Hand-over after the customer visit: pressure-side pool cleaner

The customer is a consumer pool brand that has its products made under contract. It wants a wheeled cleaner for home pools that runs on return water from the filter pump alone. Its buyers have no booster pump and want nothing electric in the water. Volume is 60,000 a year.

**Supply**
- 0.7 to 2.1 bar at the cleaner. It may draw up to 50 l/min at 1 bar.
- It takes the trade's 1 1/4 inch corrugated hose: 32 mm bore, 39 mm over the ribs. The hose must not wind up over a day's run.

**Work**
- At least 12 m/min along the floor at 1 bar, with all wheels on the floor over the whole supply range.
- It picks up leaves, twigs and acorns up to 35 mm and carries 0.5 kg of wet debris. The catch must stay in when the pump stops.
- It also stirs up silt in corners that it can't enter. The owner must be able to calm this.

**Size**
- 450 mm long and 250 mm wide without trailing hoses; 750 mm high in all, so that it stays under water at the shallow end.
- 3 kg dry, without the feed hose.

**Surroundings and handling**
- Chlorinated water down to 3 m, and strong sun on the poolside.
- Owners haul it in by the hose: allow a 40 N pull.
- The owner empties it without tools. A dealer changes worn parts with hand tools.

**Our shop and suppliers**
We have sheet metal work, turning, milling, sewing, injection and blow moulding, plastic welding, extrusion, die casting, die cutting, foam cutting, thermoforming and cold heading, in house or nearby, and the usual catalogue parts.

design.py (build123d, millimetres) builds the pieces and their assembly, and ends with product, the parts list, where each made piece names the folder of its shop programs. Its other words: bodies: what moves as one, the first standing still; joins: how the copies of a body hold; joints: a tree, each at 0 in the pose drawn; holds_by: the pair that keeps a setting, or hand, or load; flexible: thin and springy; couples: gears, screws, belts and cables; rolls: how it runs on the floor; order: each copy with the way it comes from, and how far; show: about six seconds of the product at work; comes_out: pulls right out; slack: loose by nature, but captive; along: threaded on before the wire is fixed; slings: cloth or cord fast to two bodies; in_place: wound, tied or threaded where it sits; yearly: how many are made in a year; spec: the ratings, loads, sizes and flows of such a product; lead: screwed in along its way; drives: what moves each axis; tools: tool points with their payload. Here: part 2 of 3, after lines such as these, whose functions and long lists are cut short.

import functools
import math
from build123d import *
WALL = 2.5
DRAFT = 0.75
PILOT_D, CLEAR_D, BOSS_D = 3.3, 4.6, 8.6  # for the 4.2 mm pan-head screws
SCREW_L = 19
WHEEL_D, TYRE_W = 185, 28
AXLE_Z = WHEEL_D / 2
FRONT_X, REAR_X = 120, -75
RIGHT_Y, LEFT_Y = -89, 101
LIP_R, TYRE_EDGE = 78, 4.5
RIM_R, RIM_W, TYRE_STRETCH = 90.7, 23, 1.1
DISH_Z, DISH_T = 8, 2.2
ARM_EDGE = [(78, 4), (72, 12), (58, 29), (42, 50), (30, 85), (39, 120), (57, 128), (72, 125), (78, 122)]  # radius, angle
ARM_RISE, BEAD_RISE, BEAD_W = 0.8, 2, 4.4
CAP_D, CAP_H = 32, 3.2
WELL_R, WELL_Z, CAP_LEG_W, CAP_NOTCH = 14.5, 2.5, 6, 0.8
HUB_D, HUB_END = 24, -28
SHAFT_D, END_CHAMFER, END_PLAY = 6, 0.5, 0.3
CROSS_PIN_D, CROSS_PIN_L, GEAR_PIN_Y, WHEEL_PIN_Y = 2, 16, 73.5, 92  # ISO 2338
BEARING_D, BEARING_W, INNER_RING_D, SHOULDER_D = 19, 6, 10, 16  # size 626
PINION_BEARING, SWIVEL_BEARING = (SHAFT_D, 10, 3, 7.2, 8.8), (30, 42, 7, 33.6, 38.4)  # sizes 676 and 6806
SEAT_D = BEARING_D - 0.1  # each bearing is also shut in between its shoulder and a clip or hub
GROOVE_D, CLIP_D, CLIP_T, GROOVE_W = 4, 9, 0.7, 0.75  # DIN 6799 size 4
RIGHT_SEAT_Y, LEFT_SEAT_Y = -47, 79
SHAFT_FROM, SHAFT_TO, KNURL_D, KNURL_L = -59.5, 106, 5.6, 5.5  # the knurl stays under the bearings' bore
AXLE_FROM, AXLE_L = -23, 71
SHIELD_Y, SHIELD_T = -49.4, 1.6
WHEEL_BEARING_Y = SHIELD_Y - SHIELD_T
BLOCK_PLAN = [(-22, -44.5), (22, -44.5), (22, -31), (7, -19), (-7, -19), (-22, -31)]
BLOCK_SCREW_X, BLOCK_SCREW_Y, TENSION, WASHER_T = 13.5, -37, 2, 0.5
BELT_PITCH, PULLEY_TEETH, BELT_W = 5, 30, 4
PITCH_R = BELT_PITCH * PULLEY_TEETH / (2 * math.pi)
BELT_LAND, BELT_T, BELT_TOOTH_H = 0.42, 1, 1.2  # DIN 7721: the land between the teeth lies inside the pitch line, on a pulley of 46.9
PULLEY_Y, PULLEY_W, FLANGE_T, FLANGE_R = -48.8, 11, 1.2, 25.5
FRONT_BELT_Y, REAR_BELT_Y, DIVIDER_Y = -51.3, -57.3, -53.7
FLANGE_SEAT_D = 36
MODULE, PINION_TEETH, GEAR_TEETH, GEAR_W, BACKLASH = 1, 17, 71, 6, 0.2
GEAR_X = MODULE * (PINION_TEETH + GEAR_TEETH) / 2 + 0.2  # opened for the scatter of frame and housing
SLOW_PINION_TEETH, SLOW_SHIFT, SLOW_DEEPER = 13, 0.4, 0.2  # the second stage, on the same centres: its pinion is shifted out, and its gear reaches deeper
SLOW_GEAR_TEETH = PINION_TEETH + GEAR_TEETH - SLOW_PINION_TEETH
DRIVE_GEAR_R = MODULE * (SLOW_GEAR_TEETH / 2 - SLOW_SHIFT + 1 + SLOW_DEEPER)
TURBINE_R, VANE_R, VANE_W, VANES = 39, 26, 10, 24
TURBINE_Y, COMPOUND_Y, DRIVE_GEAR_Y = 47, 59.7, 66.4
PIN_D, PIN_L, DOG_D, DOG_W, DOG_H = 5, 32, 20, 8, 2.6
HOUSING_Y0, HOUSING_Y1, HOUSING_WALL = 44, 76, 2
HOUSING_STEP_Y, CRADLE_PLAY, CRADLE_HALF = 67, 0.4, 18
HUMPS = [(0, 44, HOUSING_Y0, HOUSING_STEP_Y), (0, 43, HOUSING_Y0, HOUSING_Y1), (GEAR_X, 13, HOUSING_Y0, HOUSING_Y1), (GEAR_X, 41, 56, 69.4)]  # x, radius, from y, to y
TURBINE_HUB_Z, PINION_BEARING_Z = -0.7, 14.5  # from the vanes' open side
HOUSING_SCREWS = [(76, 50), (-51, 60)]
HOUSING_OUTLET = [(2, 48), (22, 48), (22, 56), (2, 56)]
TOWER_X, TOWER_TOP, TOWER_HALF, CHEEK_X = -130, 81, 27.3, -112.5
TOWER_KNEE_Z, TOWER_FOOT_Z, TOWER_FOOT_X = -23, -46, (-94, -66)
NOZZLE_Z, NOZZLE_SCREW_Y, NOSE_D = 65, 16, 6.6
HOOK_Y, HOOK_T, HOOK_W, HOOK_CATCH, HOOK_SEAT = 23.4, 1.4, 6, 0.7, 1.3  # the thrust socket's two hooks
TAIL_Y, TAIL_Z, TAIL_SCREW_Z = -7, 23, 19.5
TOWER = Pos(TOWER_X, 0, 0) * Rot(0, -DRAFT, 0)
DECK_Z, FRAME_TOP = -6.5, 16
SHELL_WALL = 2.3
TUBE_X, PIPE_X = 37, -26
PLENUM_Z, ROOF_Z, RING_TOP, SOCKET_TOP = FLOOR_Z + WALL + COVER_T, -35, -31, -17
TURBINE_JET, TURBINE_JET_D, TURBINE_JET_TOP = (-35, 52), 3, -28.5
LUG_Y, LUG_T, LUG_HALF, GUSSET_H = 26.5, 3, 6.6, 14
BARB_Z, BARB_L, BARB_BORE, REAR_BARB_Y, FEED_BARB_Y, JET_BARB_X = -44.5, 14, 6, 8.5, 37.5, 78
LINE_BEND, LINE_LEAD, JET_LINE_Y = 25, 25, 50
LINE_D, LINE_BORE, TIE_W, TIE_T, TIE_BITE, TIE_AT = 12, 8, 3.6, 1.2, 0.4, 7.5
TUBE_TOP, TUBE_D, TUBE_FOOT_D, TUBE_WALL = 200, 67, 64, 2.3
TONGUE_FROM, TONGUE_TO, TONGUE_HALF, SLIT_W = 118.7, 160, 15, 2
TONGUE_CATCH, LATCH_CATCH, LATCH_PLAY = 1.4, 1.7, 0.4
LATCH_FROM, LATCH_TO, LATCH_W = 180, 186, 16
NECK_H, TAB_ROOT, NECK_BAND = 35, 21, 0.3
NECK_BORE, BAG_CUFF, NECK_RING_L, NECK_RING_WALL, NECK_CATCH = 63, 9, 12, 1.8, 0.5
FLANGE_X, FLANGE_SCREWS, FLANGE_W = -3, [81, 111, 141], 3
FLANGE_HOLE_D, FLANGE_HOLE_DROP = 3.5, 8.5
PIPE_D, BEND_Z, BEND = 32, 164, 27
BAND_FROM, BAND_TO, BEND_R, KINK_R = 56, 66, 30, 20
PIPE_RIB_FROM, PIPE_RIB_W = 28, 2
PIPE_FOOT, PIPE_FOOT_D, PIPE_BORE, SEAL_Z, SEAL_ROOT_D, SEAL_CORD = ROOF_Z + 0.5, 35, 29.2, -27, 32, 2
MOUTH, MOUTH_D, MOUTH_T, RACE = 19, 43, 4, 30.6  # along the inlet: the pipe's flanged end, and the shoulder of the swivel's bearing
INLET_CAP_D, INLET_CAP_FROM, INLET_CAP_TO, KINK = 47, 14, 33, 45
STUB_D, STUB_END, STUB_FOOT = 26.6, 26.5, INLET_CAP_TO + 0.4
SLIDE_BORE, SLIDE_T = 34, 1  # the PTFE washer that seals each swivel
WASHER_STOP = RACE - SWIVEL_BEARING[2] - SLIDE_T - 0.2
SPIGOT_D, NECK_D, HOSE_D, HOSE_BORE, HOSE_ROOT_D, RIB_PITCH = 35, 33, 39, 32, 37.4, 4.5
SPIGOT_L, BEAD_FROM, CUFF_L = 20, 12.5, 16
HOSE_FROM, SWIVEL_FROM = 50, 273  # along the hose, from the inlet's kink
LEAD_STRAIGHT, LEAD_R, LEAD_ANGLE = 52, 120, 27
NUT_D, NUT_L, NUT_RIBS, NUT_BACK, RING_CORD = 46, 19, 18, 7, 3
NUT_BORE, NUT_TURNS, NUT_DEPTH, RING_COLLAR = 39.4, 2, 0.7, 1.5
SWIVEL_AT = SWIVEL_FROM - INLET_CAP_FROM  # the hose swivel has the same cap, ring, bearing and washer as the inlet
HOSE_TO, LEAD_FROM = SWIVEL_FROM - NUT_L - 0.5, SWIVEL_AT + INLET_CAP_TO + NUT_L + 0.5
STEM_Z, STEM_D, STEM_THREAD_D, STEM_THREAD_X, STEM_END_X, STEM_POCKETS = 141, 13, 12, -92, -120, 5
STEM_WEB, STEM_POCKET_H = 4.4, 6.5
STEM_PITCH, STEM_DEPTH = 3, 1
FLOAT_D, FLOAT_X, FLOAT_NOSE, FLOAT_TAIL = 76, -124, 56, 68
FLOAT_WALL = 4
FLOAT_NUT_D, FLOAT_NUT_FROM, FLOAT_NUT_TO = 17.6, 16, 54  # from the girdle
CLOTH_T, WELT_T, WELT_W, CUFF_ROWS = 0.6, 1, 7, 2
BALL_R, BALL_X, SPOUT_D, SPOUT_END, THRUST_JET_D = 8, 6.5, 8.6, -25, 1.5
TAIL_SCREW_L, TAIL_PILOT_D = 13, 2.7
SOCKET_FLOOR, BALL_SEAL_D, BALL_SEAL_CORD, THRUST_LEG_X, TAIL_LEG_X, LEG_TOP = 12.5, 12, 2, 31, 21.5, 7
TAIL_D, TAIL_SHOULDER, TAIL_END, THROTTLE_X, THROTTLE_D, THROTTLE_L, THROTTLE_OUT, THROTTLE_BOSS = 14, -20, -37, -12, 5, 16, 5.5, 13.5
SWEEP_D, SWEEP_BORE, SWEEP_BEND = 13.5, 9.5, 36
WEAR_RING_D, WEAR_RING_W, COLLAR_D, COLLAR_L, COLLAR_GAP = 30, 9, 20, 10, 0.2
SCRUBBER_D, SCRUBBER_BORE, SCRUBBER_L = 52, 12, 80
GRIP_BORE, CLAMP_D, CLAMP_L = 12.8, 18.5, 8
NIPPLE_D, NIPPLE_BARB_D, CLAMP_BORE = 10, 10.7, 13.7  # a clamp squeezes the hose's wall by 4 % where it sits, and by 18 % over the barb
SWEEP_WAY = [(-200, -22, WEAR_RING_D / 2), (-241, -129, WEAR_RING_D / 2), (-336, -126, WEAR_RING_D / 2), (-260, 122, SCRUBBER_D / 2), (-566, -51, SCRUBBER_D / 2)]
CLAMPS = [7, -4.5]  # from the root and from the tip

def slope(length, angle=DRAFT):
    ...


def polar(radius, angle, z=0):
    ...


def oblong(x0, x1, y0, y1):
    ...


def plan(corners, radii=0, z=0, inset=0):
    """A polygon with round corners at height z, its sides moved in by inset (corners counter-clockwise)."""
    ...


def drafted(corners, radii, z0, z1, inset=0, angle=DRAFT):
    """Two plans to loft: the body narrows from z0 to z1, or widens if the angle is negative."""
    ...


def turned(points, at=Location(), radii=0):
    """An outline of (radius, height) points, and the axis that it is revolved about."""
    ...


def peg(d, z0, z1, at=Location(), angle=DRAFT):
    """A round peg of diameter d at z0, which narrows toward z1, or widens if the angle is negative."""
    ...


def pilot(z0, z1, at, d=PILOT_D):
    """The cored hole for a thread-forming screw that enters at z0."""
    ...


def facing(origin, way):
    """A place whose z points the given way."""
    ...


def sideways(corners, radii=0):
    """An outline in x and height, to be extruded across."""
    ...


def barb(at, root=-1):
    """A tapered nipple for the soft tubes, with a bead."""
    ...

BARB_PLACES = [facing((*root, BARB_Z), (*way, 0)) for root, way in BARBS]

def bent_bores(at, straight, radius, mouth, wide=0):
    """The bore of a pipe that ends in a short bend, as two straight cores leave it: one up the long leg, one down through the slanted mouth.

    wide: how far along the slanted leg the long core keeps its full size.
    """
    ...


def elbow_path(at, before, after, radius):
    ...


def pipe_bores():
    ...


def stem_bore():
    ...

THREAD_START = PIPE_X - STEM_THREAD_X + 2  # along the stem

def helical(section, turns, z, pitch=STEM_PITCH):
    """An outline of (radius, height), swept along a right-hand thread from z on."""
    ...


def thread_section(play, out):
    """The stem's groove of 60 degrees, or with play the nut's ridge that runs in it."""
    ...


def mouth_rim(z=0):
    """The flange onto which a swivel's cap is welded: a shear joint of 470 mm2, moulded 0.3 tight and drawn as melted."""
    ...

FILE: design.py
def make_feed_pipe():
    foot, r, x = PIPE_FOOT_D / 2, PIPE_D / 2, FLANGE_X - PIPE_X
    bend, groove = Pos(0, 0, BEND_Z), 0.65 * SEAL_CORD
    root, end = PIPE_X - STEM_THREAD_X, PIPE_X - STEM_END_X
    with BuildPart() as pipe:
        revolve(*turned([
            (0, PIPE_FOOT), (foot - 0.8, PIPE_FOOT), (foot, PIPE_FOOT + 1.5), (foot, SEAL_Z - groove - 0.15), (SEAL_ROOT_D / 2, SEAL_Z - groove), (SEAL_ROOT_D / 2, SEAL_Z + groove),
            (foot, SEAL_Z + groove + 0.15), (foot, SOCKET_TOP + 4), (r + 0.5, SOCKET_TOP + 6), (r + 0.5, BAND_FROM - 0.3), (r + 2, BAND_FROM), (r + 2, BAND_TO - 1), (r, BAND_TO), (0, BAND_TO)]))
        with BuildSketch(Plane.XY.offset(BAND_TO)):
            Circle(r)
        sweep(path=elbow_path(bend, BEND_Z - BAND_TO, MOUTH - 1, BEND_R))
        revolve(*turned([(0, MOUTH - MOUTH_T - 0.3), (r - 1, MOUTH - MOUTH_T - 0.3), *mouth_rim(), (0, MOUTH)], bend * Rot(0, -BEND, 0)))
        loft([Plane.XZ * plan(oblong(-PIPE_RIB_W / 2, PIPE_RIB_W / 2, PIPE_RIB_FROM, BAND_FROM + 1), 0, side * (r + 1.8)) for side in (1, -1)], ruled=True)  # a rib under the band, each side
        # the float stem, cored from both sides
        revolve(*turned([(0, r - 2), (STEM_D / 2, r - 2), (STEM_D / 2, root), (STEM_THREAD_D / 2, root), (STEM_THREAD_D / 2, end - 1), (STEM_THREAD_D / 2 - 1, end), (0, end)], facing((0, 0, STEM_Z), (-1, 0, 0))))
        pitch = (root - r - 1) / STEM_POCKETS
        for side in (1, -1):
            with BuildSketch(Plane.XZ.offset(side * STEM_D / 2)):
                with Locations(*[(-r - pitch * (k + 0.5), STEM_Z) for k in range(STEM_POCKETS)]):
                    Rectangle(pitch - 2.2, STEM_POCKET_H)
            extrude(amount=-side * (STEM_D - STEM_WEB) / 2, taper=2, mode=Mode.SUBTRACT)
        revolve(*stem_bore(), mode=Mode.SUBTRACT)
        for z in range(THREAD_START, end + 1, STEM_PITCH):
            add(facing((0, 0, STEM_Z), (-1, 0, 0)) * helical(thread_section(0, 0.3), 1, z), mode=Mode.SUBTRACT)
        # the flange with its three bosses for brass inserts
        extrude(sideways(oblong(r - 1.5, x + 6, FLANGE_SCREWS[0] - 7, FLANGE_SCREWS[-1] + 6), [0, 2, 2, 0]), FLANGE_W, dir=(0, 1, 0))
        for z in FLANGE_SCREWS:
            at = facing((x, 0, z), (0, 1, 0))
            revolve(*peg(9.6, FLANGE_W, FLANGE_W + 6, at))
            revolve(*turned([(0, 0), (2.2, 0), (2.2, FLANGE_W), (2.5, FLANGE_W), (2.5, 10), (0, 10)], at), mode=Mode.SUBTRACT)
        for z in FLANGE_SCREWS[1:]:
            revolve(*peg(FLANGE_HOLE_D, 0, FLANGE_W, facing((x, 0, z - FLANGE_HOLE_DROP), (0, 1, 0)), 0), mode=Mode.SUBTRACT)
        # two gusseted lugs, screwed down against the water's thrust of 200 N at 2.1 bar
        for side in (1, -1):
            channels = []
            for y, height in ((r - 2, LUG_T + GUSSET_H), (LUG_Y + 5, LUG_T + 0.6)):
                lean = slope(LUG_Y - y)
                right = [(LUG_HALF + lean, 0), (LUG_HALF + lean, height), (LUG_HALF - 2 - lean, height), (LUG_HALF - 2 - lean, LUG_T + lean)]
                channels.append(Pos(0, side * y, SOCKET_TOP) * sideways(right + [(-across, z) for across, z in right[::-1]]))
            loft(channels, ruled=True)
            revolve(*peg(CLEAR_D, SOCKET_TOP, SOCKET_TOP + LUG_T + 1, Pos(0, side * LUG_Y), 0), mode=Mode.SUBTRACT)
        for bore in pipe_bores():
            add(bore, mode=Mode.SUBTRACT)
    return pipe.part


def make_inlet_cap():
    """It holds the outer ring of a swivel's ball bearing, which carries the water's thrust of 190 N at 2.1 bar: the swivel turns with 0.02 to 0.05 N m."""
    journal, outside, width, _, balls = SWIVEL_BEARING
    r, bore, seat, skirt = INLET_CAP_D / 2, journal / 2 + 0.3, outside / 2 - 0.09, MOUTH_D / 2
    with BuildPart() as cap:
        revolve(*turned([
            (skirt + 0.4, INLET_CAP_FROM), (r, INLET_CAP_FROM), (r - 0.2, RACE), (r - 4, INLET_CAP_TO), (bore, INLET_CAP_TO), (bore + 0.05, RACE + 0.4),
            (balls / 2, RACE + 0.4), (balls / 2 + 0.3, RACE), (seat, RACE), (seat + slope(width + SLIDE_T, 0.62), RACE - width - SLIDE_T), (seat + 0.3, MOUTH),
            (skirt - slope(MOUTH_T, 1), MOUTH), (skirt, MOUTH - MOUTH_T)], radii=[0, 0, 2, 2] + [0] * 9))
    return cap.part


def make_inlet_ring():
    """The journal of a swivel, bonded over its stub; its flange shuts the washer in. It is moulded along its axis, so that no parting crosses the seat or the sealing land."""
    journal, _, width, _, _ = SWIVEL_BEARING
    r, bore, land, shoulder, end = journal / 2, STUB_D / 2 + 0.02, SLIDE_BORE / 2 - 0.05, RACE - width, MOUTH + 0.6
    with BuildPart() as ring:
        revolve(*turned([
            (bore + 0.8, end), (land + 1.1, end), (land + 1.2, WASHER_STOP), (land, WASHER_STOP), (land, shoulder), (r, shoulder), (r - slope(width), RACE), (r - 0.35, STUB_FOOT),
            (bore + 0.3, STUB_FOOT), (bore, STUB_FOOT - 0.4), (bore - 0.07, STUB_END), (bore + 0.1, shoulder - 1)]))
    return ring.part


def spigot_end(z, way=1):
    """What takes the 1 1/4 inch hose, which ends at z: the groove for the ring on which the nut pulls, a collar, the neck and the bead.

    The nut shuts the hose in right behind the bead, over which its wall of 3.4 would have to pass through a gap of 1.5.
    """
    r, neck, groove = SPIGOT_D / 2, NECK_D / 2, -RING_COLLAR - RING_CORD - 0.5
    steps = [
        (r, groove - 0.1), (neck, groove), (neck, -RING_COLLAR - 0.05), (r, -RING_COLLAR), (r, -0.1), (neck, 0),
        (neck, BEAD_FROM), (r, BEAD_FROM + 0.3), (r, BEAD_FROM + 2.5), (HOSE_BORE / 2 - 0.2, SPIGOT_L),
    ]
    return [(radius, z + way * s) for radius, s in steps]


def spigot_bores():
    length = HOSE_FROM + SPIGOT_L
    return bent_bores(Rot(180, 0, 0), [(14.4, -length), (14.4 - slope(length + 40, 0.55), 40)], STUB_D / 2 - 1.7, KINK - STUB_END, KINK - STUB_FOOT - 3)


def make_inlet_spigot():
    r, bend, foot, end, straight = STUB_D / 2, Rot(180, 0, 0), KINK - STUB_FOOT, KINK - STUB_END, HOSE_FROM - NUT_BACK
    with BuildPart() as spigot:
        with BuildSketch(Plane.XY.offset(straight)):
            Circle(SPIGOT_D / 2)
        sweep(path=elbow_path(bend, straight, foot - 0.3, KINK_R))
        revolve(*turned([(0, straight), (SPIGOT_D / 2, straight), *spigot_end(HOSE_FROM), (0, HOSE_FROM + SPIGOT_L)]))
        # the stub, tapered like the inlet ring's bore
        revolve(*turned([(0, foot - 0.3), (SPIGOT_D / 2, foot - 0.3), (r, foot), (r - 0.07, end - 0.4), (r - 0.4, end), (0, end)], bend * Rot(0, -BEND, 0)))
        for bore in spigot_bores():
            add(bore, mode=Mode.SUBTRACT)
    return spigot.part


def make_hose_nut():
    """Its thread holds the hose, and its lip pulls on the black ring in the spigot's groove."""
    r, bore, root, seal, lip = NUT_D / 2 - 1.2, SPIGOT_D / 2 + 0.2, NUT_BORE / 2, NECK_D / 2 + 0.83 * RING_CORD, NUT_BACK - RING_COLLAR - RING_CORD
    ridge = [(root + 0.4, -1.5), (root + 0.4, 1.5), (root - NUT_DEPTH + 0.1, 0.3), (root - NUT_DEPTH, -0.3)]
    with BuildPart() as nut:
        revolve(*turned([(bore, 0), (r - 1, 0), (r - 0.3, 0.8), (r, NUT_L), (root + 0.7, NUT_L), (root + 0.25, NUT_L - 1), (root, NUT_BACK), (seal + 0.05, NUT_BACK - 1), (seal, lip), (bore + 0.05, lip)]))
        for k in range(NUT_RIBS):
            loft([Rot(0, 0, k * 360 / NUT_RIBS) * face for face in drafted(oblong(r - 1, NUT_D / 2, -1.7, 1.7), 0, NUT_L, 2)], ruled=True)
        for k in range(NUT_TURNS):  # a shallow thread that rolls into the hose's cuff, and strips off its core
            add(helical(ridge, 0.9, NUT_BACK + 1.6 + k * RIB_PITCH, RIB_PITCH))
    return nut.part


def make_swivel_body():
    z = SWIVEL_AT - HOSE_TO
    with BuildPart() as body:
        revolve(*turned([*spigot_end(0, -1)[::-1], (SPIGOT_D / 2, z + MOUTH - MOUTH_T - 0.2), *mouth_rim(z), (15.5, z + MOUTH), (14.6, z + MOUTH - 2), (14.1, -SPIGOT_L)]))
    return body.part


def make_swivel_spindle():
    r, foot, end = STUB_D / 2, SWIVEL_AT + STUB_FOOT - LEAD_FROM, SWIVEL_AT + STUB_END - LEAD_FROM
    with BuildPart() as spindle:
        revolve(*turned([(r - 1.9, end), (r - 0.4, end), (r - 0.07, end + 0.4), (r, foot), (SPIGOT_D / 2, foot + 0.3), *spigot_end(0), (14.4, SPIGOT_L), (14, foot + 4), (r - 1.8, foot + 1)]))
    return spindle.part


def rib_crests(length, cuffs):
    """Where the crests of a corrugated hose lie, between its plain cuffs."""
    return [CUFF_L + RIB_PITCH * k for k in range(int((length - cuffs * CUFF_L) / RIB_PITCH) + 1)]


def make_feed_hose():
    length, r, bore = HOSE_TO - HOSE_FROM, HOSE_D / 2, HOSE_BORE / 2
    crests = rib_crests(length, 2)
    with BuildPart() as hose:
        with BuildSketch(Plane.XZ):
            with BuildLine():
                Polyline((r, crests[-1]), (r, length), (bore, length), (bore, 0), (r, 0), (r, crests[0]))
                for z in crests[:-1]:
                    Spline((r, z), (HOSE_ROOT_D / 2, z + RIB_PITCH / 2), (r, z + RIB_PITCH), tangents=[(0, 1), (0, 1)])
            make_face()
        revolve(axis=Axis.Z)
    return hose.part


def lead_place(s):
    turn = max(s - LEAD_STRAIGHT, 0) / LEAD_R
    return Pos(-LEAD_R * (1 - math.cos(turn)), 0, min(s, LEAD_STRAIGHT) + LEAD_R * math.sin(turn)) * Rot(0, -math.degrees(turn), 0)


LEAD_L = LEAD_STRAIGHT + LEAD_R * math.radians(LEAD_ANGLE)


def make_lead_hose():
    root, half = HOSE_ROOT_D / 2, 0.4 * RIB_PITCH
    with BuildLine(Plane.XZ) as path:
        straight = Line((0, 0), (0, LEAD_STRAIGHT))
        JernArc(straight @ 1, straight % 1, LEAD_R, LEAD_ANGLE)
    with BuildPart() as rib:
        with BuildSketch(Plane.XZ):
            with BuildLine():
                ThreePointArc((root - 0.2, -half), (HOSE_D / 2, 0), (root - 0.2, half))
                Line((root - 0.2, half), (root - 0.2, -half))
            make_face()
        revolve(axis=Axis.Z)
    with BuildPart() as hose:  # the first length of the nine metres that lead past the back-up valve to the wall
        with BuildSketch():
            Circle(root)
            Circle(HOSE_BORE / 2, mode=Mode.SUBTRACT)
        sweep(path=path.wire())
        revolve(*turned(oblong(root - 0.2, HOSE_D / 2, 0, CUFF_L)))
        with Locations(*[lead_place(s) for s in rib_crests(LEAD_L - half, 1)[1:]]):
            add(rib.part)
    return hose.part


def hose_along(points, bend, d, bore):
    with BuildLine() as path:
        FilletPolyline(*points, radius=bend)
    with BuildPart() as hose:
        with BuildSketch(Plane(points[0], z_dir=Vector(points[1]) - Vector(points[0]))):
            Circle(d / 2)
            Circle(bore / 2, mode=Mode.SUBTRACT)
        sweep(path=path.wire())
    return hose.part


def on(place, x=0, y=0, z=0):
    return (place * Pos(x, y, z)).position


THRUST_LEG = TOWER * facing((THRUST_LEG_X, 0, NOZZLE_Z - LEG_TOP), (0, 0, -1))
TAIL_LEG = TOWER * facing((TAIL_LEG_X, TAIL_Y, TAIL_Z - LEG_TOP), (0, 0, -1))


def make_thrust_tube():
    start = BARB_PLACES[0]
    rise = TOWER_X + THRUST_LEG_X
    points = [on(start, z=1), on(start, z=LINE_LEAD), (rise + 1, REAR_BARB_Y, TOWER_KNEE_Z + 5), (rise, REAR_BARB_Y, FRAME_TOP - 4), on(THRUST_LEG, z=LINE_LEAD - 2), on(THRUST_LEG, z=1)]
    return hose_along(points, LINE_BEND, LINE_D, LINE_BORE)


def make_tail_tube():
    start = BARB_PLACES[1]
    return hose_along([on(start, z=1), on(start, z=LINE_LEAD), on(TAIL_LEG, z=LINE_LEAD + 8), on(TAIL_LEG, z=1)], LINE_BEND, LINE_D, LINE_BORE)


def make_jet_tube():
    start, end = BARB_PLACES[2:]
    points = [on(start, z=1), on(start, z=LINE_LEAD + 17), (TUBE_X + 7, JET_LINE_Y, BARB_Z), (JET_BARB_X, JET_LINE_Y, BARB_Z), on(end, z=1)]
    return hose_along(points, LINE_BEND, LINE_D, LINE_BORE)


# ---------------------------------------------------------------- rear outlets and sweep hose

def make_thrust_nozzle():
    r, tip, mouth = SPOUT_D / 2, BALL_X - SPOUT_END, 4.1
    neck, back = math.sqrt(BALL_R**2 - r**2), -math.sqrt(BALL_R**2 - mouth**2)
    with BuildPart() as nozzle:
        with BuildSketch(Plane.XZ):
            with BuildLine():
                ThreePointArc((mouth, back), (BALL_R, 0), (r, neck))
                Polyline((r, neck), (r - 0.3, tip - 0.5), (r - 0.8, tip), (THRUST_JET_D / 2, tip), (2.7, neck + 1), (3.95, 2), (mouth, back))
            make_face()
        revolve(axis=Axis.Z)
    return nozzle.part


FORWARD, DOWN = facing((0, 0, 0), (1, 0, 0)), facing((0, 0, 0), (0, 0, -1))


def socket_bore():
    """The ball's room. Its O-ring lies in the corner of wall and floor, and presses the ball onto the tower's hole."""
    wall, shelf = BALL_SEAL_D / 2 + BALL_SEAL_CORD, BALL_SEAL_D / 2 + 0.3
    steps = [(BALL_R + 0.35, WALL), (BALL_R + 0.25, BALL_X + 1.5), (wall + 0.05, BALL_X + 3.5), (wall, SOCKET_FLOOR), (shelf, SOCKET_FLOOR), (4, SOCKET_FLOOR + 1.8), (3.5, THRUST_LEG_X + 3.4)]
    return turned([(0, WALL), *steps, (0, THRUST_LEG_X + 3.4)], FORWARD)


def leg_bore(x):
    return peg(BARB_BORE + 0.2, LEG_TOP + BARB_L, 0, Pos(x, 0, 0) * DOWN)


def make_thrust_socket():
    r, back = BALL_R + 0.2 + WALL, SOCKET_FLOOR + WALL
    with BuildPart() as socket:
        revolve(*turned([(0, WALL), (r, WALL), (r, back - 0.2), (6.2, back + 1.5), (6.2, THRUST_LEG_X + 6), (0, THRUST_LEG_X + 6)], FORWARD, [0, 0, 2, 0, 3.5, 0]))
        revolve(*barb(Pos(THRUST_LEG_X, 0, -LEG_TOP) * DOWN, -LEG_TOP + 2))
        extrude(plan(oblong(WALL, back - 2, -NOZZLE_SCREW_Y, NOZZLE_SCREW_Y), 0, -1.3), 2.6)
        for side in (1, -1):
            ear = Pos(0, side * NOZZLE_SCREW_Y, 0) * FORWARD
            revolve(*peg(BOSS_D, WALL, SCREW_L - SHELL_WALL, ear, 0))
            revolve(*peg(NOSE_D - 0.3, WALL, 0.3, ear))  # locates the socket in the tower
            revolve(*pilot(0.3, SCREW_L - SHELL_WALL, ear), mode=Mode.SUBTRACT)
        # two hooks snap into the tower and hold the socket while the rear strip and its screws are off
        inner, root, catch = HOOK_Y - HOOK_T, SCREW_L - SHELL_WALL - 0.7, HOOK_SEAT - 0.05
        hook = [
            (root, NOZZLE_SCREW_Y + 2.8), (root, HOOK_Y), (catch, HOOK_Y), (catch, HOOK_Y + HOOK_CATCH), (catch - 0.4, HOOK_Y + HOOK_CATCH),
            (0.1, HOOK_Y - 0.1), (0.1, inner), (root - 2, inner), (root - 2, NOZZLE_SCREW_Y + 2.8),
        ]
        for turn in (0, 180):
            extrude(Rot(turn, 0, 0) * plan(hook, [0, 1.5, 0, 0, 0, 0, 0, 0.6, 0]), HOOK_W / 2, both=True)
        revolve(*socket_bore(), mode=Mode.SUBTRACT)
        revolve(*leg_bore(THRUST_LEG_X), mode=Mode.SUBTRACT)
    return socket.part


def tail_bore():
    return peg(7.2, TAIL_END, TAIL_LEG_X + 3.2, FORWARD, 0.52)


THROTTLE_SEAT = Pos(THROTTLE_X, 0, 0) * DOWN


def throttle_core():
    return peg(THROTTLE_D - 1, THROTTLE_BOSS, 0, THROTTLE_SEAT)


def tail_blank():
    """The tail fitting as moulded."""
    r, neck = TAIL_D / 2, NIPPLE_D / 2
    with BuildPart() as fitting:
        outline = [(0, TAIL_END), (SWEEP_BORE / 2 - 0.1, TAIL_END), (NIPPLE_BARB_D / 2, TAIL_END + 4), (neck, TAIL_END + 4), (neck, TAIL_SHOULDER), (r - 0.6, TAIL_SHOULDER), (r, TAIL_SHOULDER + 0.6), (r, 10), (6, 11), (6, TAIL_LEG_X + 5.8), (0, TAIL_LEG_X + 5.8)]
        revolve(*turned(outline, FORWARD, [0] * 9 + [3.5, 0]))
        revolve(*barb(Pos(TAIL_LEG_X, 0, -LEG_TOP) * DOWN, -LEG_TOP + 2))
        extrude(sideways(oblong(WALL, 9, -TAIL_SCREW_Z, TAIL_SCREW_Z)), 1.3, both=True)
        for side in (1, -1):
            ear = Pos(0, 0, side * TAIL_SCREW_Z) * FORWARD
            revolve(*peg(7.4, WALL, TAIL_SCREW_L, ear, 0))
            revolve(*pilot(WALL, TAIL_SCREW_L, ear, TAIL_PILOT_D), mode=Mode.SUBTRACT)
        revolve(*turned([(0, 0), (THROTTLE_D, 0), (THROTTLE_D, THROTTLE_BOSS - 0.3), (THROTTLE_D / 2, THROTTLE_BOSS), (0, THROTTLE_BOSS)], THROTTLE_SEAT))
        revolve(*throttle_core(), mode=Mode.SUBTRACT)
        revolve(*tail_bore(), mode=Mode.SUBTRACT)
        revolve(*leg_bore(TAIL_LEG_X), mode=Mode.SUBTRACT)
    return fitting.part


def make_tail_fitting():
    with BuildPart() as fitting:
        add(tail_blank())
        revolve(*peg(THROTTLE_D, 0, THROTTLE_BOSS, THROTTLE_SEAT, 0), mode=Mode.SUBTRACT)  # M5 for the throttle screw
    return fitting.part


TAIL = Pos(0, 0, AXLE_Z) * TOWER * Pos(0, TAIL_Y, TAIL_Z)
SWEEP_POINTS = [on(TAIL, TAIL_SHOULDER - 0.5), on(TAIL, -82), *SWEEP_WAY]


@functools.cache
def sweep_path():
    with BuildLine() as path:
        FilletPolyline(*SWEEP_POINTS, radius=SWEEP_BEND)
    return path.wire()


def on_sweep(s):
    """The place that lies s along the sweep hose; from its tip, if s is negative."""
    path = sweep_path()
    share = s / path.length % 1
    return Plane(path @ share, z_dir=path % share).location


def beside_ring(s, side):
    """Where a collar lies against the wear ring at s; in a bend they stand further apart."""
    step = side * (WEAR_RING_W / 2 + COLLAR_GAP + COLLAR_L / 2)
    bend = Plane(on_sweep(s)).z_dir.get_angle(Plane(on_sweep(s + step)).z_dir)
    return s + step + side * slope(COLLAR_D / 4, bend)


def make_sweep_hose():
    swollen = math.sqrt(SWEEP_D**2 - SWEEP_BORE**2 + NIPPLE_D**2) / 2
    with BuildPart() as hose:
        add(hose_along(SWEEP_POINTS, SWEEP_BEND, SWEEP_D, SWEEP_BORE))
        for at in (on_sweep(CLAMPS[0]), on_sweep(CLAMPS[1])):  # it swells on its two nipples
            revolve(*turned([(SWEEP_D / 2 - 0.5, -4.4), (swollen, -3.6), (swollen, 3.6), (SWEEP_D / 2 - 0.5, 4.4)], at))
    return hose.part


def bead(d, bore, length, edge):
    """A ring with round outer edges, drafted both ways from its middle."""
    r, z = d / 2, length / 2
    with BuildPart() as ring:
        revolve(*turned([(bore / 2, 0), (bore / 2 + 0.1, -z), (r - 0.3, -z), (r, 0), (r - 0.3, z), (bore / 2 + 0.1, z)], radii=[0, 0, edge, 0, edge, 0]))
    return ring.part


def make_wear_ring():
    return bead(WEAR_RING_D, SWEEP_D + 1.3, WEAR_RING_W, 3.2)


def make_hose_collar():
    return bead(COLLAR_D, GRIP_BORE, COLLAR_L, 2.4)


def make_tail_clamp():
    with BuildPart() as clamp:  # it is pushed up the hose and over the barb once the hose is home
        add(bead(CLAMP_D, CLAMP_BORE, CLAMP_L, 0.8))
        for side in (1, -1):  # lead-in
            revolve(*peg(CLAMP_BORE + 1.2, side * CLAMP_L / 2, side * (CLAMP_L / 2 - 2), angle=20), mode=Mode.SUBTRACT)
    return clamp.part


def tail_jet_bore():
    return turned([(0, -13), (3.2, -13), (2.8, -3), (2.02, 0), (2, 2), (0, 2)])


def make_tail_jet():
    neck, flange = NIPPLE_D / 2, SWEEP_D / 2 - 0.4
    with BuildPart() as jet:  # barbed, under a clamp ring that also keys the scrubber
        revolve(*turned([(0, -13), (SWEEP_BORE / 2 - 0.2, -13), (NIPPLE_BARB_D / 2, -9), (neck, -8.9), (neck, 0), (flange, 0.1), (flange, 2), (0, 2)]))
        revolve(*tail_jet_bore(), mode=Mode.SUBTRACT)
    return jet.part


def make_scrubber():
    with BuildPart() as scrubber:
        with BuildSketch():
            Circle(SCRUBBER_D / 2)
            Circle(SCRUBBER_BORE / 2, mode=Mode.SUBTRACT)
        extrude(amount=SCRUBBER_L)
    return scrubber.part


# ---------------------------------------------------------------- turbine, gears and belts

def gear_outline(teeth, z, shift=0, addendum=1, dedendum=1.25):
    """Involute teeth of 20 degrees, the first one on +x."""
    r, middle = MODULE * teeth / 2, MODULE * (teeth / 2 + shift)
    base, tip, root = r * math.cos(math.radians(20)), middle + addendum * MODULE, middle - dedendum * MODULE
    involute = lambda radius: math.tan(a := math.acos(min(base / radius, 1))) - a
    half = lambda radius: math.degrees((math.pi * MODULE - BACKLASH) / (4 * r) + slope(shift * MODULE, 20) / r + involute(r) - involute(radius))
    start, edges = max(base, root), []
    for k in range(teeth):
        at = k * 360 / teeth
        rise, fall = [[polar(radius, at + side * half(radius), z) for radius in (root, start, middle, tip)] for side in (-1, 1)]
        edges += [Edge.make_three_point_arc(*rise[1:]), Edge.make_line(rise[3], fall[3]), Edge.make_three_point_arc(*fall[:0:-1])]
        if start > root:
            edges += [Edge.make_line(*rise[:2]), Edge.make_line(*fall[1::-1])]
        edges.append(Edge.make_line(fall[0], polar(root, at + 360 / teeth - half(root), z)))
    return Face(Wire(edges))


def pin_slot(z0, z1, angle=0):
    """The slot that takes a cross pin of the shaft, as two plans to loft. Its closed ends shut the pin in."""
    length = CROSS_PIN_L + 0.6
    return drafted(oblong(-CROSS_PIN_D / 2 - 0.1, CROSS_PIN_D / 2 + 0.1, -length / 2, length / 2), 0, z0, z1, angle=angle)


def bearing_seat(z, way, depth, at=Location(), hole=SHOULDER_D):
    """The outline of a bearing's seat, from its mouth at z inward, with the hole behind its shoulder."""
    steps = [(0, 0), (BEARING_D / 2 + 0.5, 0), (SEAT_D / 2, 0.5), (SEAT_D / 2, BEARING_W), (hole / 2, BEARING_W), (hole / 2 - slope(depth - BEARING_W), depth), (0, depth)]
    return turned([(r, z + way * s) for r, s in steps], at)


def make_turbine():
    """It runs on two ball bearings, one in its hub and one right under the pinion's teeth, between the housing's wall and the drive gear."""
    disc, end = VANE_W + 2, DRIVE_GEAR_Y - 0.3 - TURBINE_Y
    _, outside, width, _, balls = PINION_BEARING
    seat, shoulder = outside / 2 - 0.04, PINION_BEARING_Z + width
    with BuildPart() as turbine:
        revolve(*turned([(0, TURBINE_HUB_Z), (11.8, TURBINE_HUB_Z), (12, VANE_W), (VANE_R - 1.9, VANE_W), (VANE_R - 1.7, 0), (VANE_R - 0.2, 0), (VANE_R, VANE_W), (TURBINE_R, VANE_W), (TURBINE_R, disc), (0, disc)]))
        vane = oblong(VANE_R - 1, TURBINE_R - 0.3, -0.85, 0.85)
        add([Solid.make_loft([(Rot(0, 0, k * 360 / VANES) * face).outer_wire() for face in drafted(vane, 0, VANE_W, 0.2)], ruled=True) for k in range(VANES)])
        extrude(gear_outline(PINION_TEETH, disc), end - disc, dir=(0, 0, 1))
        revolve(*bearing_seat(TURBINE_HUB_Z, 1, VANE_W - 0.5 - TURBINE_HUB_Z), mode=Mode.SUBTRACT)
        revolve(*turned([(0, 0), (seat + 0.3, 0), (seat + 0.15, PINION_BEARING_Z - 0.5), (seat, PINION_BEARING_Z), (seat, shoulder), (balls / 2, shoulder), (balls / 2, end), (0, end)]), mode=Mode.SUBTRACT)
    return turbine.part


def gear_recess(z, way, hub, teeth=GEAR_TEETH, shift=0):
    rim = MODULE * (teeth / 2 + shift) - 4
    return turned([(hub, z), (rim, z), (rim - 0.2, z + way * 1.7), (hub + 0.2, z + way * 1.7)])


def make_compound_gear():
    start, end = HOUSING_Y0 + HOUSING_WALL + 0.25 - COMPOUND_Y, HOUSING_Y1 - HOUSING_WALL - 0.25 - COMPOUND_Y
    with BuildPart() as gear:
        extrude(gear_outline(GEAR_TEETH, 0), GEAR_W, dir=(0, 0, 1))
        revolve(*gear_recess(0, 1, 4.3), mode=Mode.SUBTRACT)
        revolve(*gear_recess(GEAR_W, -1, 8.2), mode=Mode.SUBTRACT)
        extrude(gear_outline(SLOW_PINION_TEETH, GEAR_W, SLOW_SHIFT, dedendum=1.25 + SLOW_DEEPER), end - GEAR_W, dir=(0, 0, 1))
        revolve(*peg(8.6, 0, start))
        revolve(*peg(PIN_D + 0.2, start, end, angle=0), mode=Mode.SUBTRACT)
        revolve(*peg(PIN_D + 0.9, start, -1), mode=Mode.SUBTRACT)
    return gear.part


def make_drive_gear():
    top = GEAR_W + DOG_H
    with BuildPart() as dog:
        revolve(*peg(DOG_D, GEAR_W - 2, top))
        loft(drafted(oblong(-DOG_W / 2, DOG_W / 2, -DOG_D, DOG_D), 0, GEAR_W - 2, top), ruled=True, mode=Mode.INTERSECT)
    with BuildPart() as gear:
        extrude(gear_outline(SLOW_GEAR_TEETH, 0, -SLOW_SHIFT, addendum=1 + SLOW_DEEPER), GEAR_W, dir=(0, 0, 1))
        revolve(*gear_recess(0, 1, 6, SLOW_GEAR_TEETH, -SLOW_SHIFT), mode=Mode.SUBTRACT)
        revolve(*gear_recess(GEAR_W, -1, 6, SLOW_GEAR_TEETH, -SLOW_SHIFT), mode=Mode.SUBTRACT)
        add(dog.part)
        revolve(*peg(DOG_W + 4, GEAR_W, top))
        loft(pin_slot(top, GEAR_W), ruled=True, mode=Mode.SUBTRACT)
        revolve(*peg(SHAFT_D + 0.1, 0, top, angle=0), mode=Mode.SUBTRACT)
        revolve(*peg(SHAFT_D + 1.4, top, top - 1.5, angle=30), mode=Mode.SUBTRACT)  # lead-in
    return gear.part


@functools.cache
def housing_body(way, wall=0.0):
    """The half of the turbine housing above (1) or below (-1) the shaft, or the room inside it."""
    with BuildPart() as body:
        for x, radius, y0, y1 in HUMPS:
            with BuildPart() as hump:
                revolve(*peg(2 * (radius - wall), y0, y1, facing((x, 0, 0), (0, 1, 0)), 0))
                loft(drafted(oblong(x - 60, x + 60, y0, y1), 0, 0, way * 50, wall, 0.6), ruled=True, mode=Mode.INTERSECT)
    return body.part


def housing_journals():
    """Half bores for the shaft, the drive gear's hub and the gear pin."""
    bores = ((0, INNER_RING_D + 1, HOUSING_Y0 - 1), (0, DOG_D + 2, DRIVE_GEAR_Y), (GEAR_X, PIN_D, HOUSING_Y0 - 1))
    return [peg(d, y, HOUSING_Y1 + 1, facing((x, 0, 0), (0, 1, 0)), 0) for x, d, y in bores]


def housing_half(way):
    (front_x, front_y), (rear_x, rear_y) = HOUSING_SCREWS
    with BuildPart() as half:
        add(housing_body(way))
        extrude(plan(oblong(front_x - 6, front_x + 6, front_y - 5.5, front_y + 7), [4, 4, 0, 0]), way * WALL)
        extrude(plan(oblong(rear_x - 5.5, rear_x + 8, rear_y - 7, rear_y + 7), [4, 0, 0, 4]), way * WALL)
        add(housing_body(way, HOUSING_WALL), mode=Mode.SUBTRACT)
        for journal in housing_journals():
            revolve(*journal, mode=Mode.SUBTRACT)
        with BuildSketch():
            with Locations(*HOUSING_SCREWS):
                Circle(CLEAR_D / 2 - 0.1)  # close holes: they set the gears' centres
        extrude(amount=way * WALL, mode=Mode.SUBTRACT)
    return half.part


def make_upper_housing():
    return housing_half(1)


def jet_port():
    return peg(8.6, -15, -45, Pos(*TURBINE_JET), -1)


def make_lower_housing():
    with BuildPart() as cradles:  # turbine and drive gear rest on these two ribs, in line, until the shaft lifts them clear
        for y, radius in ((TURBINE_Y + VANE_W + 1, TURBINE_R), (DRIVE_GEAR_Y + GEAR_W / 2, DRIVE_GEAR_R)):
            loft(drafted(oblong(-CRADLE_HALF, CRADLE_HALF, y - 0.7, y + 0.7), 0, -25, -45, angle=-0.6), ruled=True)
            revolve(*peg(2 * (radius + CRADLE_PLAY), y - 2, y + 2, facing((0, 0, 0), (0, 1, 0)), 0), mode=Mode.SUBTRACT)
        add(housing_body(-1, HOUSING_WALL / 2), mode=Mode.INTERSECT)
    with BuildPart() as housing:
        add(housing_half(-1))
        add(cradles.part)
        revolve(*jet_port(), mode=Mode.SUBTRACT)
        extrude(plan(HOUSING_OUTLET, 2, -30), -20, mode=Mode.SUBTRACT)
    return housing.part


SHAFT_CLIP = LEFT_Y + WELL_Z + END_PLAY  # where its one groove starts, beyond the left wheel and clear of all torque
PULLEY_SHOULDER = RIGHT_SEAT_Y - BEARING_W
CROSS_PINS = [Pos(0, 0, y) * Rot(90, 0, 0) for y in (GEAR_PIN_Y, WHEEL_PIN_Y)]
AXLE_GROOVE = AXLE_FROM - RIGHT_Y + WELL_Z + END_PLAY


def grooved_rod(z0, z1, groove):
    r, c = SHAFT_D / 2, END_CHAMFER
    return turned([(0, z0), (r - c, z0), (r, z0 + c), (r, groove), (GROOVE_D / 2, groove), (GROOVE_D / 2, groove + GROOVE_W), (r, groove + GROOVE_W), (r, z1 - c), (r - c, z1), (0, z1)])


def make_drive_shaft():
    with BuildPart() as shaft:  # knurled where the transfer pulley is pressed on
        revolve(*grooved_rod(SHAFT_FROM, SHAFT_TO, SHAFT_CLIP))
        r, c = KNURL_D / 2, END_CHAMFER
        revolve(*turned([(r - c, SHAFT_FROM), (SHAFT_D, SHAFT_FROM), (SHAFT_D, PULLEY_SHOULDER), (SHAFT_D / 2, PULLEY_SHOULDER), (r, PULLEY_SHOULDER - c), (r, SHAFT_FROM + c)]), mode=Mode.SUBTRACT)
        for at in CROSS_PINS:  # for the drive gear and the left wheel
            revolve(*peg(CROSS_PIN_D, -SHAFT_D, SHAFT_D, at, 0), mode=Mode.SUBTRACT)
    return shaft.part


def make_axle():
    with BuildPart() as axle:  # knurled where the block is moulded over it
        revolve(*grooved_rod(0, AXLE_L, AXLE_GROOVE))
    return axle.part


AXLE_IN_BLOCK = facing((0, AXLE_FROM, 0), (0, -1, 0))

def block_body():
    with BuildPart() as block:
        loft(drafted(BLOCK_PLAN, 2.5, 0, DECK_Z), ruled=True)
        loft(drafted(BLOCK_PLAN, 2.5, 0, DECK_Z + WALL, 1.8), ruled=True, mode=Mode.SUBTRACT)
        loft(drafted(oblong(-5.5, 5.5, -43.5, -20), 0, 0, DECK_Z + WALL, angle=-1), ruled=True)
        revolve(*turned([(0, SHIELD_Y), (5, SHIELD_Y), (5.3, -20.5), (0, -20.5)], facing((0, 0, 0), (0, 1, 0))))
        with BuildSketch():  # slots, to tension the belt
            with Locations((BLOCK_SCREW_X, BLOCK_SCREW_Y), (-BLOCK_SCREW_X, BLOCK_SCREW_Y)):
                SlotOverall(CLEAR_D + 2 * TENSION, CLEAR_D)
        extrude(amount=DECK_Z, mode=Mode.SUBTRACT)
    return block.part


def make_axle_block():
    with BuildPart() as block:
        add(block_body())
        add(AXLE_IN_BLOCK * make_axle(), mode=Mode.SUBTRACT)
    return block.part


def make_bearing_shield():
    with BuildPart() as shield:
        revolve(*turned([(SHAFT_D / 2 + 0.1, 0), (HUB_D / 2, 0), (HUB_D / 2, 1.1), (INNER_RING_D / 2, 1.1), (INNER_RING_D / 2, SHIELD_T), (SHAFT_D / 2 + 0.1, SHIELD_T)]))
    return shield.part


def pulley_outline(z, shrink=0.0, depth=1.8):
    """T5 grooves, the first one on +x. The drafted teeth have the standard's diameter in the middle of their width."""
    tip, points = PITCH_R - BELT_LAND + TOOTH_DRAFT / 2 - shrink, []
    for k in range(PULLEY_TEETH):
        for radius, across in ((tip, -1.65 - shrink), (tip - depth, depth * 0.39 - 1.65 - shrink), (tip - depth, 1.65 - depth * 0.39 + shrink), (tip, 1.65 + shrink)):
            points.append(polar(radius, k * 360 / PULLEY_TEETH + math.degrees(across / radius), z))
    return Face(Wire.make_polygon(points))


TOOTH_DRAFT = slope(PULLEY_W, 0.55)
PULLEY_RIM_R = 19.3


def make_transfer_pulley():
    hub, step = PULLEY_Y - RIGHT_SEAT_Y + BEARING_W, PULLEY_Y - DIVIDER_Y
    with BuildPart() as pulley:
        loft([pulley_outline(0, depth=1.3), pulley_outline(step, slope(step, 0.55), 1.3)], ruled=True)  # shallower grooves, on whose ends the divider stops
        loft([pulley_outline(step, slope(step, 0.55)), pulley_outline(PULLEY_W, TOOTH_DRAFT)], ruled=True)
        revolve(*peg(2 * FLANGE_R, 0, -FLANGE_T, angle=0))
        web = PULLEY_W - WALL
        revolve(*turned([(0, -FLANGE_T), (PULLEY_RIM_R, -FLANGE_T), (PULLEY_RIM_R - 0.2, web), (INNER_RING_D / 2 + 0.6, web), (INNER_RING_D / 2, hub), (0, hub)]), mode=Mode.SUBTRACT)
        revolve(*peg(KNURL_D - 0.1, 0, PULLEY_W, angle=0), mode=Mode.SUBTRACT)
        revolve(*peg(SHAFT_D + 0.1, hub, hub + 1, angle=22), mode=Mode.SUBTRACT)  # lead-in
        revolve(*turned(oblong(FLANGE_SEAT_D / 2 - 1.5, FLANGE_SEAT_D / 2, PULLEY_W, PULLEY_W + FLANGE_T)))  # pilot of the outer flange
    return pulley.part


def make_belt_divider():
    with BuildPart() as divider:  # welded to the step in the pulley's grooves
        Cylinder(FLANGE_R + 1, FLANGE_T, align=(Align.CENTER, Align.CENTER, Align.MIN))
        extrude(pulley_outline(0, slope(PULLEY_Y - DIVIDER_Y + FLANGE_T / 2, 0.55) + 0.015), FLANGE_T, mode=Mode.SUBTRACT)
    return divider.part


def make_pulley_flange():
    with BuildPart() as flange:  # welded to the transfer pulley's end, outside the short belt
        revolve(*turned([(FLANGE_SEAT_D / 2 + 0.4, 0), (PITCH_R, 0), (FLANGE_R, 0.3), (FLANGE_R, FLANGE_T), (FLANGE_SEAT_D / 2 + 0.02, FLANGE_T), (FLANGE_SEAT_D / 2 + 0.02, 0.4)]))
    return flange.part


WHEEL_PULLEY_Y = RIGHT_Y - HUB_END
INNER_BEARING_Z = WHEEL_BEARING_Y - WHEEL_PULLEY_Y


def hub_keys(z, play):
    return plan(oblong(-HUB_D / 2 + 0.4 - 5 * play, HUB_D / 2 - 0.4 + 5 * play, -2 - play, 2 + play), 0, z)


def make_wheel_pulley():
    top = FLANGE_T + PULLEY_W
    with BuildPart() as pulley:
        revolve(*peg(2 * FLANGE_R, 0, FLANGE_T, angle=0))
        loft([pulley_outline(FLANGE_T), pulley_outline(top, TOOTH_DRAFT)], ruled=True)
        revolve(*turned([(PITCH_R - 1.7, top), (PITCH_R, top), (PITCH_R, top - 0.8)]), mode=Mode.SUBTRACT)  # lead-in for the belt
        revolve(*turned([(0, top), (PULLEY_RIM_R, top), (PULLEY_RIM_R - 0.2, WALL), (12, WALL), (11.8, INNER_BEARING_Z), (0, INNER_BEARING_Z)]), mode=Mode.SUBTRACT)
        revolve(*turned([(0, 0), (BEARING_D / 2 + 0.27, 0), (BEARING_D / 2 + 0.22, -4.5), (BEARING_D / 2 - 0.3, -5), (0, -5)]))  # pilot in the wheel's hub; two keys drive, and the bearings shut it in
        extrude(hub_keys(0, 0), -2.8)
        revolve(*bearing_seat(INNER_BEARING_Z, -1, INNER_BEARING_Z + 5), mode=Mode.SUBTRACT)
    return pulley.part


def belt(centres):
    """An endless T5 belt round two equal pulleys, the second at x = centres."""
    wrap = math.pi * PITCH_R

    def point(s, out):
        back, s = divmod(s, centres + wrap)
        turn = max(s - centres, 0) / PITCH_R
        x, y = min(s, centres) + (PITCH_R + out) * math.sin(turn), (PITCH_R + out) * math.cos(turn)
        return (centres - x, -y) if back else (x, y)

    tooth = [(-1.3, -BELT_LAND), (-0.85, -BELT_LAND - BELT_TOOTH_H), (0.85, -BELT_LAND - BELT_TOOTH_H), (1.3, -BELT_LAND)]
    count = round(2 * (centres + wrap) / BELT_PITCH)
    with BuildPart() as loop:
        with BuildSketch():
            with Locations((centres / 2, 0)):
                SlotCenterToCenter(centres, 2 * (PITCH_R - BELT_LAND + BELT_T))
            Polygon(*[point((k + 0.5) * BELT_PITCH + along, out) for k in range(count) for along, out in tooth][::-1], align=None, mode=Mode.SUBTRACT)
        extrude(amount=BELT_W / 2, both=True)
    return loop.part


def make_long_belt():
    return belt(FRONT_X)


def make_short_belt():
    return belt(-REAR_X)


# ---------------------------------------------------------------- wheels

def arm_edge(turn, z, aside=0.0):
    curve = Edge.make_spline([polar(radius, angle + turn, z) for radius, angle in ARM_EDGE])
    return Edge.make_spline([curve @ (k / 14) + (curve % (k / 14)).cross(Vector(0, 0, aside)) for k in range(15)])


def closed(curves):
    """A face inside curves that follow each other, with straight ends between them."""
    return Face(Wire([edge for curve, following in zip(curves, curves[1:] + curves[:1]) for edge in (curve, Edge.make_line(curve @ 1, following @ 0))]))


@functools.cache
def wheel_dish():
    side, back, wall = RIM_W / 2, DISH_Z - DISH_T, WELL_R + WALL
    turns = (0, 120, 240)
    with BuildPart() as dish:
        revolve(*turned([
            (0, 0), (wall - 0.2, 0), (wall, back), (LIP_R + 0.5, back), (LIP_R + 1.5, side - DISH_T), (RIM_R - DISH_T - 0.25, side - DISH_T), (RIM_R - DISH_T, -side), (RIM_R, -side),
            (RIM_R - 0.25, side), (LIP_R - 0.3, side), (LIP_R - 1.5, DISH_Z), (0, DISH_Z)], radii=[0] * 8 + [1.5, 0, 0, 0]))
        # the three-armed relief, with a bead along each edge
        extrude(closed([arm_edge(turn, DISH_Z) for turn in turns]), ARM_RISE, dir=(0, 0, 1))
        for turn in turns:
            bands = []
            for z, half in ((DISH_Z - 0.2, BEAD_W / 2), (DISH_Z + BEAD_RISE, BEAD_W / 6)):
                a, b = arm_edge(turn, z, half), arm_edge(turn, z, -half)
                bands.append(Face(Wire([a, Edge.make_line(a @ 1, b @ 1), b, Edge.make_line(b @ 0, a @ 0)])))
            loft(bands, ruled=True)
        revolve(*peg(2 * WELL_R, WELL_Z, side, angle=-DRAFT), mode=Mode.SUBTRACT)
        with BuildSketch():  # slots for the hub cap's legs
            Circle(WELL_R)
            Circle(HUB_D / 2 + 0.4, mode=Mode.SUBTRACT)
            Rectangle(CAP_LEG_W + 1, 3 * WELL_R, mode=Mode.INTERSECT)
        extrude(amount=WELL_Z, mode=Mode.SUBTRACT)
    return dish.part


def make_right_wheel():
    shoulder = WELL_Z - BEARING_W - WALL
    with BuildPart() as wheel:
        add(wheel_dish())
        revolve(*peg(HUB_D, 0, HUB_END, angle=0.55))
        revolve(*bearing_seat(WELL_Z, -1, BEARING_W + WALL), mode=Mode.SUBTRACT)
        revolve(*peg(BEARING_D, shoulder, HUB_END, angle=-0.6), mode=Mode.SUBTRACT)
        extrude(hub_keys(HUB_END, 0.1), 3, mode=Mode.SUBTRACT)
    return wheel.part


def make_left_wheel():
    end, half = LEFT_SEAT_Y + BEARING_W - LEFT_Y, CROSS_PIN_L / 2 + 2.6
    with BuildPart() as wheel:
        add(wheel_dish())
        revolve(*turned([(0, 0), (6, 0), (5.6, end + 1), (INNER_RING_D / 2, end + 1), (INNER_RING_D / 2, end), (0, end)]))
        loft(drafted(oblong(-3.5, 3.5, -half, half), 2, 0, end + 1), ruled=True)  # round the cross pin
        for turn in (0, 45, 135, 180, 225, 315):  # ribs, clear of the hub cap's legs
            loft([Rot(0, 0, turn) * plan(oblong(4.5, 15, -0.9, 0.9)), Rot(0, 0, turn) * plan(oblong(4.5, 6, -0.7, 0.7), 0, end + 3)], ruled=True)
        loft(pin_slot(end, 0, 0.55), ruled=True, mode=Mode.SUBTRACT)
        revolve(*peg(SHAFT_D + 0.1, end, WELL_Z, angle=0), mode=Mode.SUBTRACT)
    return wheel.part


def make_tyre():
    r, side, seat, bore = WHEEL_D / 2, TYRE_W / 2, RIM_W / 2, RIM_R - TYRE_STRETCH
    half = [(bore, seat), (LIP_R, seat), (LIP_R, side), (r - 0.4, side)]
    radii = [0.8, 0, 1.6, TYRE_EDGE]
    with BuildPart() as tyre:
        revolve(*turned([*half, (r, 0), *[(x, -z) for x, z in half[::-1]]], radii=[*radii, 0, *radii[::-1]]))
    return tyre.part


CAP_SEAT_Z = DISH_Z + ARM_RISE


def cap_notch():
    """Where a blade prises the hub cap off."""
    return plan(oblong(-CAP_D / 2 - 0.5, 3 - CAP_D / 2, -2.5, 2.5), 0, CAP_SEAT_Z)


def make_hub_cap():
    r, top, leg = CAP_D / 2, CAP_SEAT_Z + CAP_H, WELL_R - 0.1
    with BuildPart() as legs:
        revolve(*turned([(leg - 0.9, -3.5), (leg - 0.2, -3.5), (leg + 0.6, -0.9), (leg + 0.6, -0.25), (leg, -0.25), (leg, CAP_SEAT_Z + 0.5), (leg - 1.05, CAP_SEAT_Z + 0.5)]))
        loft(drafted(oblong(-CAP_LEG_W / 2, CAP_LEG_W / 2, -r, r), 0, CAP_SEAT_Z + 1, -4), ruled=True, mode=Mode.INTERSECT)
    with BuildPart() as cap:
        outline = [(0, top - 2.2), (leg - 1.15, top - 2.2), (leg - 1.05, CAP_SEAT_Z), (r, CAP_SEAT_Z), (r - 0.3, top), (10, top), (9.5, top - 0.5), (8.5, top - 0.5), (8, top), (0, top)]
        revolve(*turned(outline, radii=[0, 0, 0, 0, 1.8, 0, 0, 0, 0, 0]))
        add(legs.part)
        extrude(cap_notch(), CAP_NOTCH, mode=Mode.SUBTRACT)
    return cap.part


# ---------------------------------------------------------------- float and bag

def egg(length, wall=0.0):
    """Half of the head float, from its girdle along z."""
    with BuildSketch(Plane.XZ) as quarter:
        Ellipse(FLOAT_D / 2 - wall, length - wall)
        Rectangle(FLOAT_D, 2 * length, align=(Align.MIN, Align.MIN), mode=Mode.INTERSECT)
    return quarter.sketch


STEM_IN_NOSE = Pos(0, 0, PIPE_X - FLOAT_X) * Rot(180, 0, 0)
RIDGE_START = THREAD_START + STEM_PITCH


def float_socket():
    r, shoulder = STEM_THREAD_D / 2 + 0.3, STEM_THREAD_X - FLOAT_X
    waist = PIPE_X - FLOAT_X - RIDGE_START - STEM_PITCH / 2
    steps = [(r + 0.35, 0), (r, waist), (r + 0.09, shoulder), (STEM_D / 2 + 0.2, shoulder), (STEM_D / 2 + 0.5, FLOAT_NOSE)]
    return turned([(0, 0), *steps, (0, FLOAT_NOSE)])


def make_float_nut():
    ridge, flank = thread_section(0.12, 0.15), STEM_THREAD_D / 2 + 0.5
    with BuildPart() as nut:  # spun into the nose's blind well; it is wet on both sides and seals nothing
        revolve(*peg(FLOAT_NUT_D, FLOAT_NUT_TO, FLOAT_NUT_FROM))
        revolve(*float_socket(), mode=Mode.SUBTRACT)
        # a thread of one turn, from which the bore falls away on both sides
        add(STEM_IN_NOSE * helical([*ridge[:2], (flank, -5), (flank, 5), *ridge[2:]], 0.9, RIDGE_START))
    return nut.part


def make_float_nose():
    """The stem's well is blind, so the girdle is the float's only seam."""
    r, well, end = FLOAT_D / 2, FLOAT_NUT_D / 2, STEM_THREAD_D / 2 + 0.3
    mouth, foot = well + slope(FLOAT_NOSE - FLOAT_NUT_TO), well - slope(FLOAT_NUT_TO - FLOAT_NUT_FROM)
    with BuildPart() as nose:
        revolve(egg(FLOAT_NOSE), Axis.Z)
        revolve(egg(FLOAT_NOSE, FLOAT_WALL), Axis.Z, mode=Mode.SUBTRACT)
        revolve(*turned([(r - 1.5, 0), (r + 0.5, 0), (r + 0.4, 1.5), (r - 1.5, 2.5)]))  # the girdle
        revolve(*turned([(r - FLOAT_WALL + 0.1, 0), (r - FLOAT_WALL + 0.15, -2.5), (r - 0.9, -2.5), (r - 0.85, 0)]))  # tongue of the weld
        revolve(*turned([(0, 0), (end + 2.1, 0), (end + 2.4, FLOAT_NUT_FROM - 4), (foot + 2.3, FLOAT_NUT_FROM - 1), (well + 2.5, FLOAT_NOSE - 4), (0, FLOAT_NOSE - 4)]))
        revolve(*turned([(0, WALL), (end, WALL), (end + 0.2, FLOAT_NUT_FROM), (foot, FLOAT_NUT_FROM), (mouth, FLOAT_NOSE), (0, FLOAT_NOSE)]), mode=Mode.SUBTRACT)
    return nose.part


def make_float_tail():
    r = FLOAT_D / 2
    with BuildPart() as tail:
        revolve(egg(FLOAT_TAIL), Axis.Z)
        revolve(*turned([(r - 1.5, 0), (r + 0.5, 0), (r + 0.4, 3), (r - 1.5, 4.5)]))
        revolve(egg(FLOAT_TAIL, FLOAT_WALL), Axis.Z, mode=Mode.SUBTRACT)
        revolve(*turned([(0, 0), (r - 0.85, 0), (r - 0.9, 2.5), (0, 2.5)]), mode=Mode.SUBTRACT)  # a shear joint, moulded 0.3 tight and drawn as melted
    return tail.part


def neck_bore():
    """With the groove into which the neck ring snaps."""
    r, bore, ring_foot, cuff = TUBE_D / 2 - TUBE_WALL - 2.4, NECK_BORE / 2, NECK_H - NECK_RING_L, NECK_H - BAG_CUFF
    groove = [(bore - 0.1, ring_foot), (bore + NECK_CATCH + 0.05, ring_foot), (bore + NECK_CATCH + 0.1, cuff - 0.7), (bore - 0.1, cuff - 0.6)]
    return turned([(0, -21), (r - 0.3, -21), (r, WALL), (bore - 0.4, WALL), *groove, (bore + 0.03, NECK_H - 0.8), (bore + 0.6, NECK_H), (0, NECK_H)])


def neck_ring_bore():
    r = NECK_BORE / 2 - CLOTH_T - NECK_RING_WALL
    return turned([(0, -NECK_RING_L), (r + 0.6, -NECK_RING_L), (r + 0.15, 1.5 - NECK_RING_L), (r, 0), (0, 0)])


def make_neck_ring():
    """The bag's cuff is drawn over it, and it is snapped into the neck: two barbs bite the mesh, which is squeezed all round."""
    r, hook, foot = NECK_BORE / 2 - CLOTH_T + 0.1, NECK_BORE / 2 + NECK_CATCH, -NECK_RING_L
    barbs = [point for z in (-0.75 * BAG_CUFF, -0.4 * BAG_CUFF) for point in ((r, z), (r + 0.18, z), (r, z + 1.5))]
    with BuildPart() as ring:
        revolve(*turned([(0, foot), (hook - 0.8, foot), (hook, foot + 1.6), (hook, -BAG_CUFF - 0.8), (r, -BAG_CUFF - 0.7), *barbs, (r, -0.5), (r - 0.4, 0), (0, 0)]))
        revolve(*neck_ring_bore(), mode=Mode.SUBTRACT)
    return ring.part


def make_bag_neck():
    r, band = TUBE_D / 2 - TUBE_WALL - 0.25, TUBE_D / 2 + NECK_BAND
    catch, end = LATCH_TO - TUBE_TOP - LATCH_PLAY, LATCH_FROM - TUBE_TOP + LATCH_PLAY
    with BuildPart() as prongs:
        revolve(*turned([(0, end), (r - 0.5, end), (r + LATCH_CATCH, catch - 1), (r + LATCH_CATCH, catch), (r - 0.1, catch), (r, 0), (0, 0)]))
        loft([plan(oblong(-half, half, -TUBE_D, TUBE_D), 0, z) for half, z in ((LATCH_W / 2 - 1, end), (LATCH_W / 2, 0))], ruled=True, mode=Mode.INTERSECT)
    with BuildPart() as neck:
        revolve(*turned([(0, -10), (r - 3, -10), (r - 0.7, -9.7), (r - 0.05, -9), (r, 0), (0, 0)]))
        for turn in (0, 180):  # room for the prongs
            extrude(Rot(0, 0, turn) * plan([(0, 0), (LATCH_W / 2 + 4, band), (-LATCH_W / 2 - 4, band)], 0, -10), 10, mode=Mode.SUBTRACT)
        add(prongs.part)
        revolve(*turned([(0, 0), (r, 0), (TUBE_D / 2 - 0.4, 0.2), (TUBE_D / 2, 0.6), (TUBE_D / 2, TAB_ROOT + 0.5), (band, TAB_ROOT + 0.6), (band, NECK_H - 0.4), (band - 0.4, NECK_H), (0, NECK_H)]))
        revolve(*neck_bore(), mode=Mode.SUBTRACT)
        with BuildSketch(Plane.XY.offset(-1)):  # slits free a tab above each prong: pinching the two lets the bag go
            Polygon((LATCH_W / 2, r - 5), (LATCH_W / 2 + 0.8, r - 5), (LATCH_W / 2 + SLIT_W + 0.6, band), (LATCH_W / 2, band), align=None)
            mirror(about=Plane.YZ)
            mirror(about=Plane.XZ)
        extrude(amount=TAB_ROOT + 1, mode=Mode.SUBTRACT)
    return neck.part
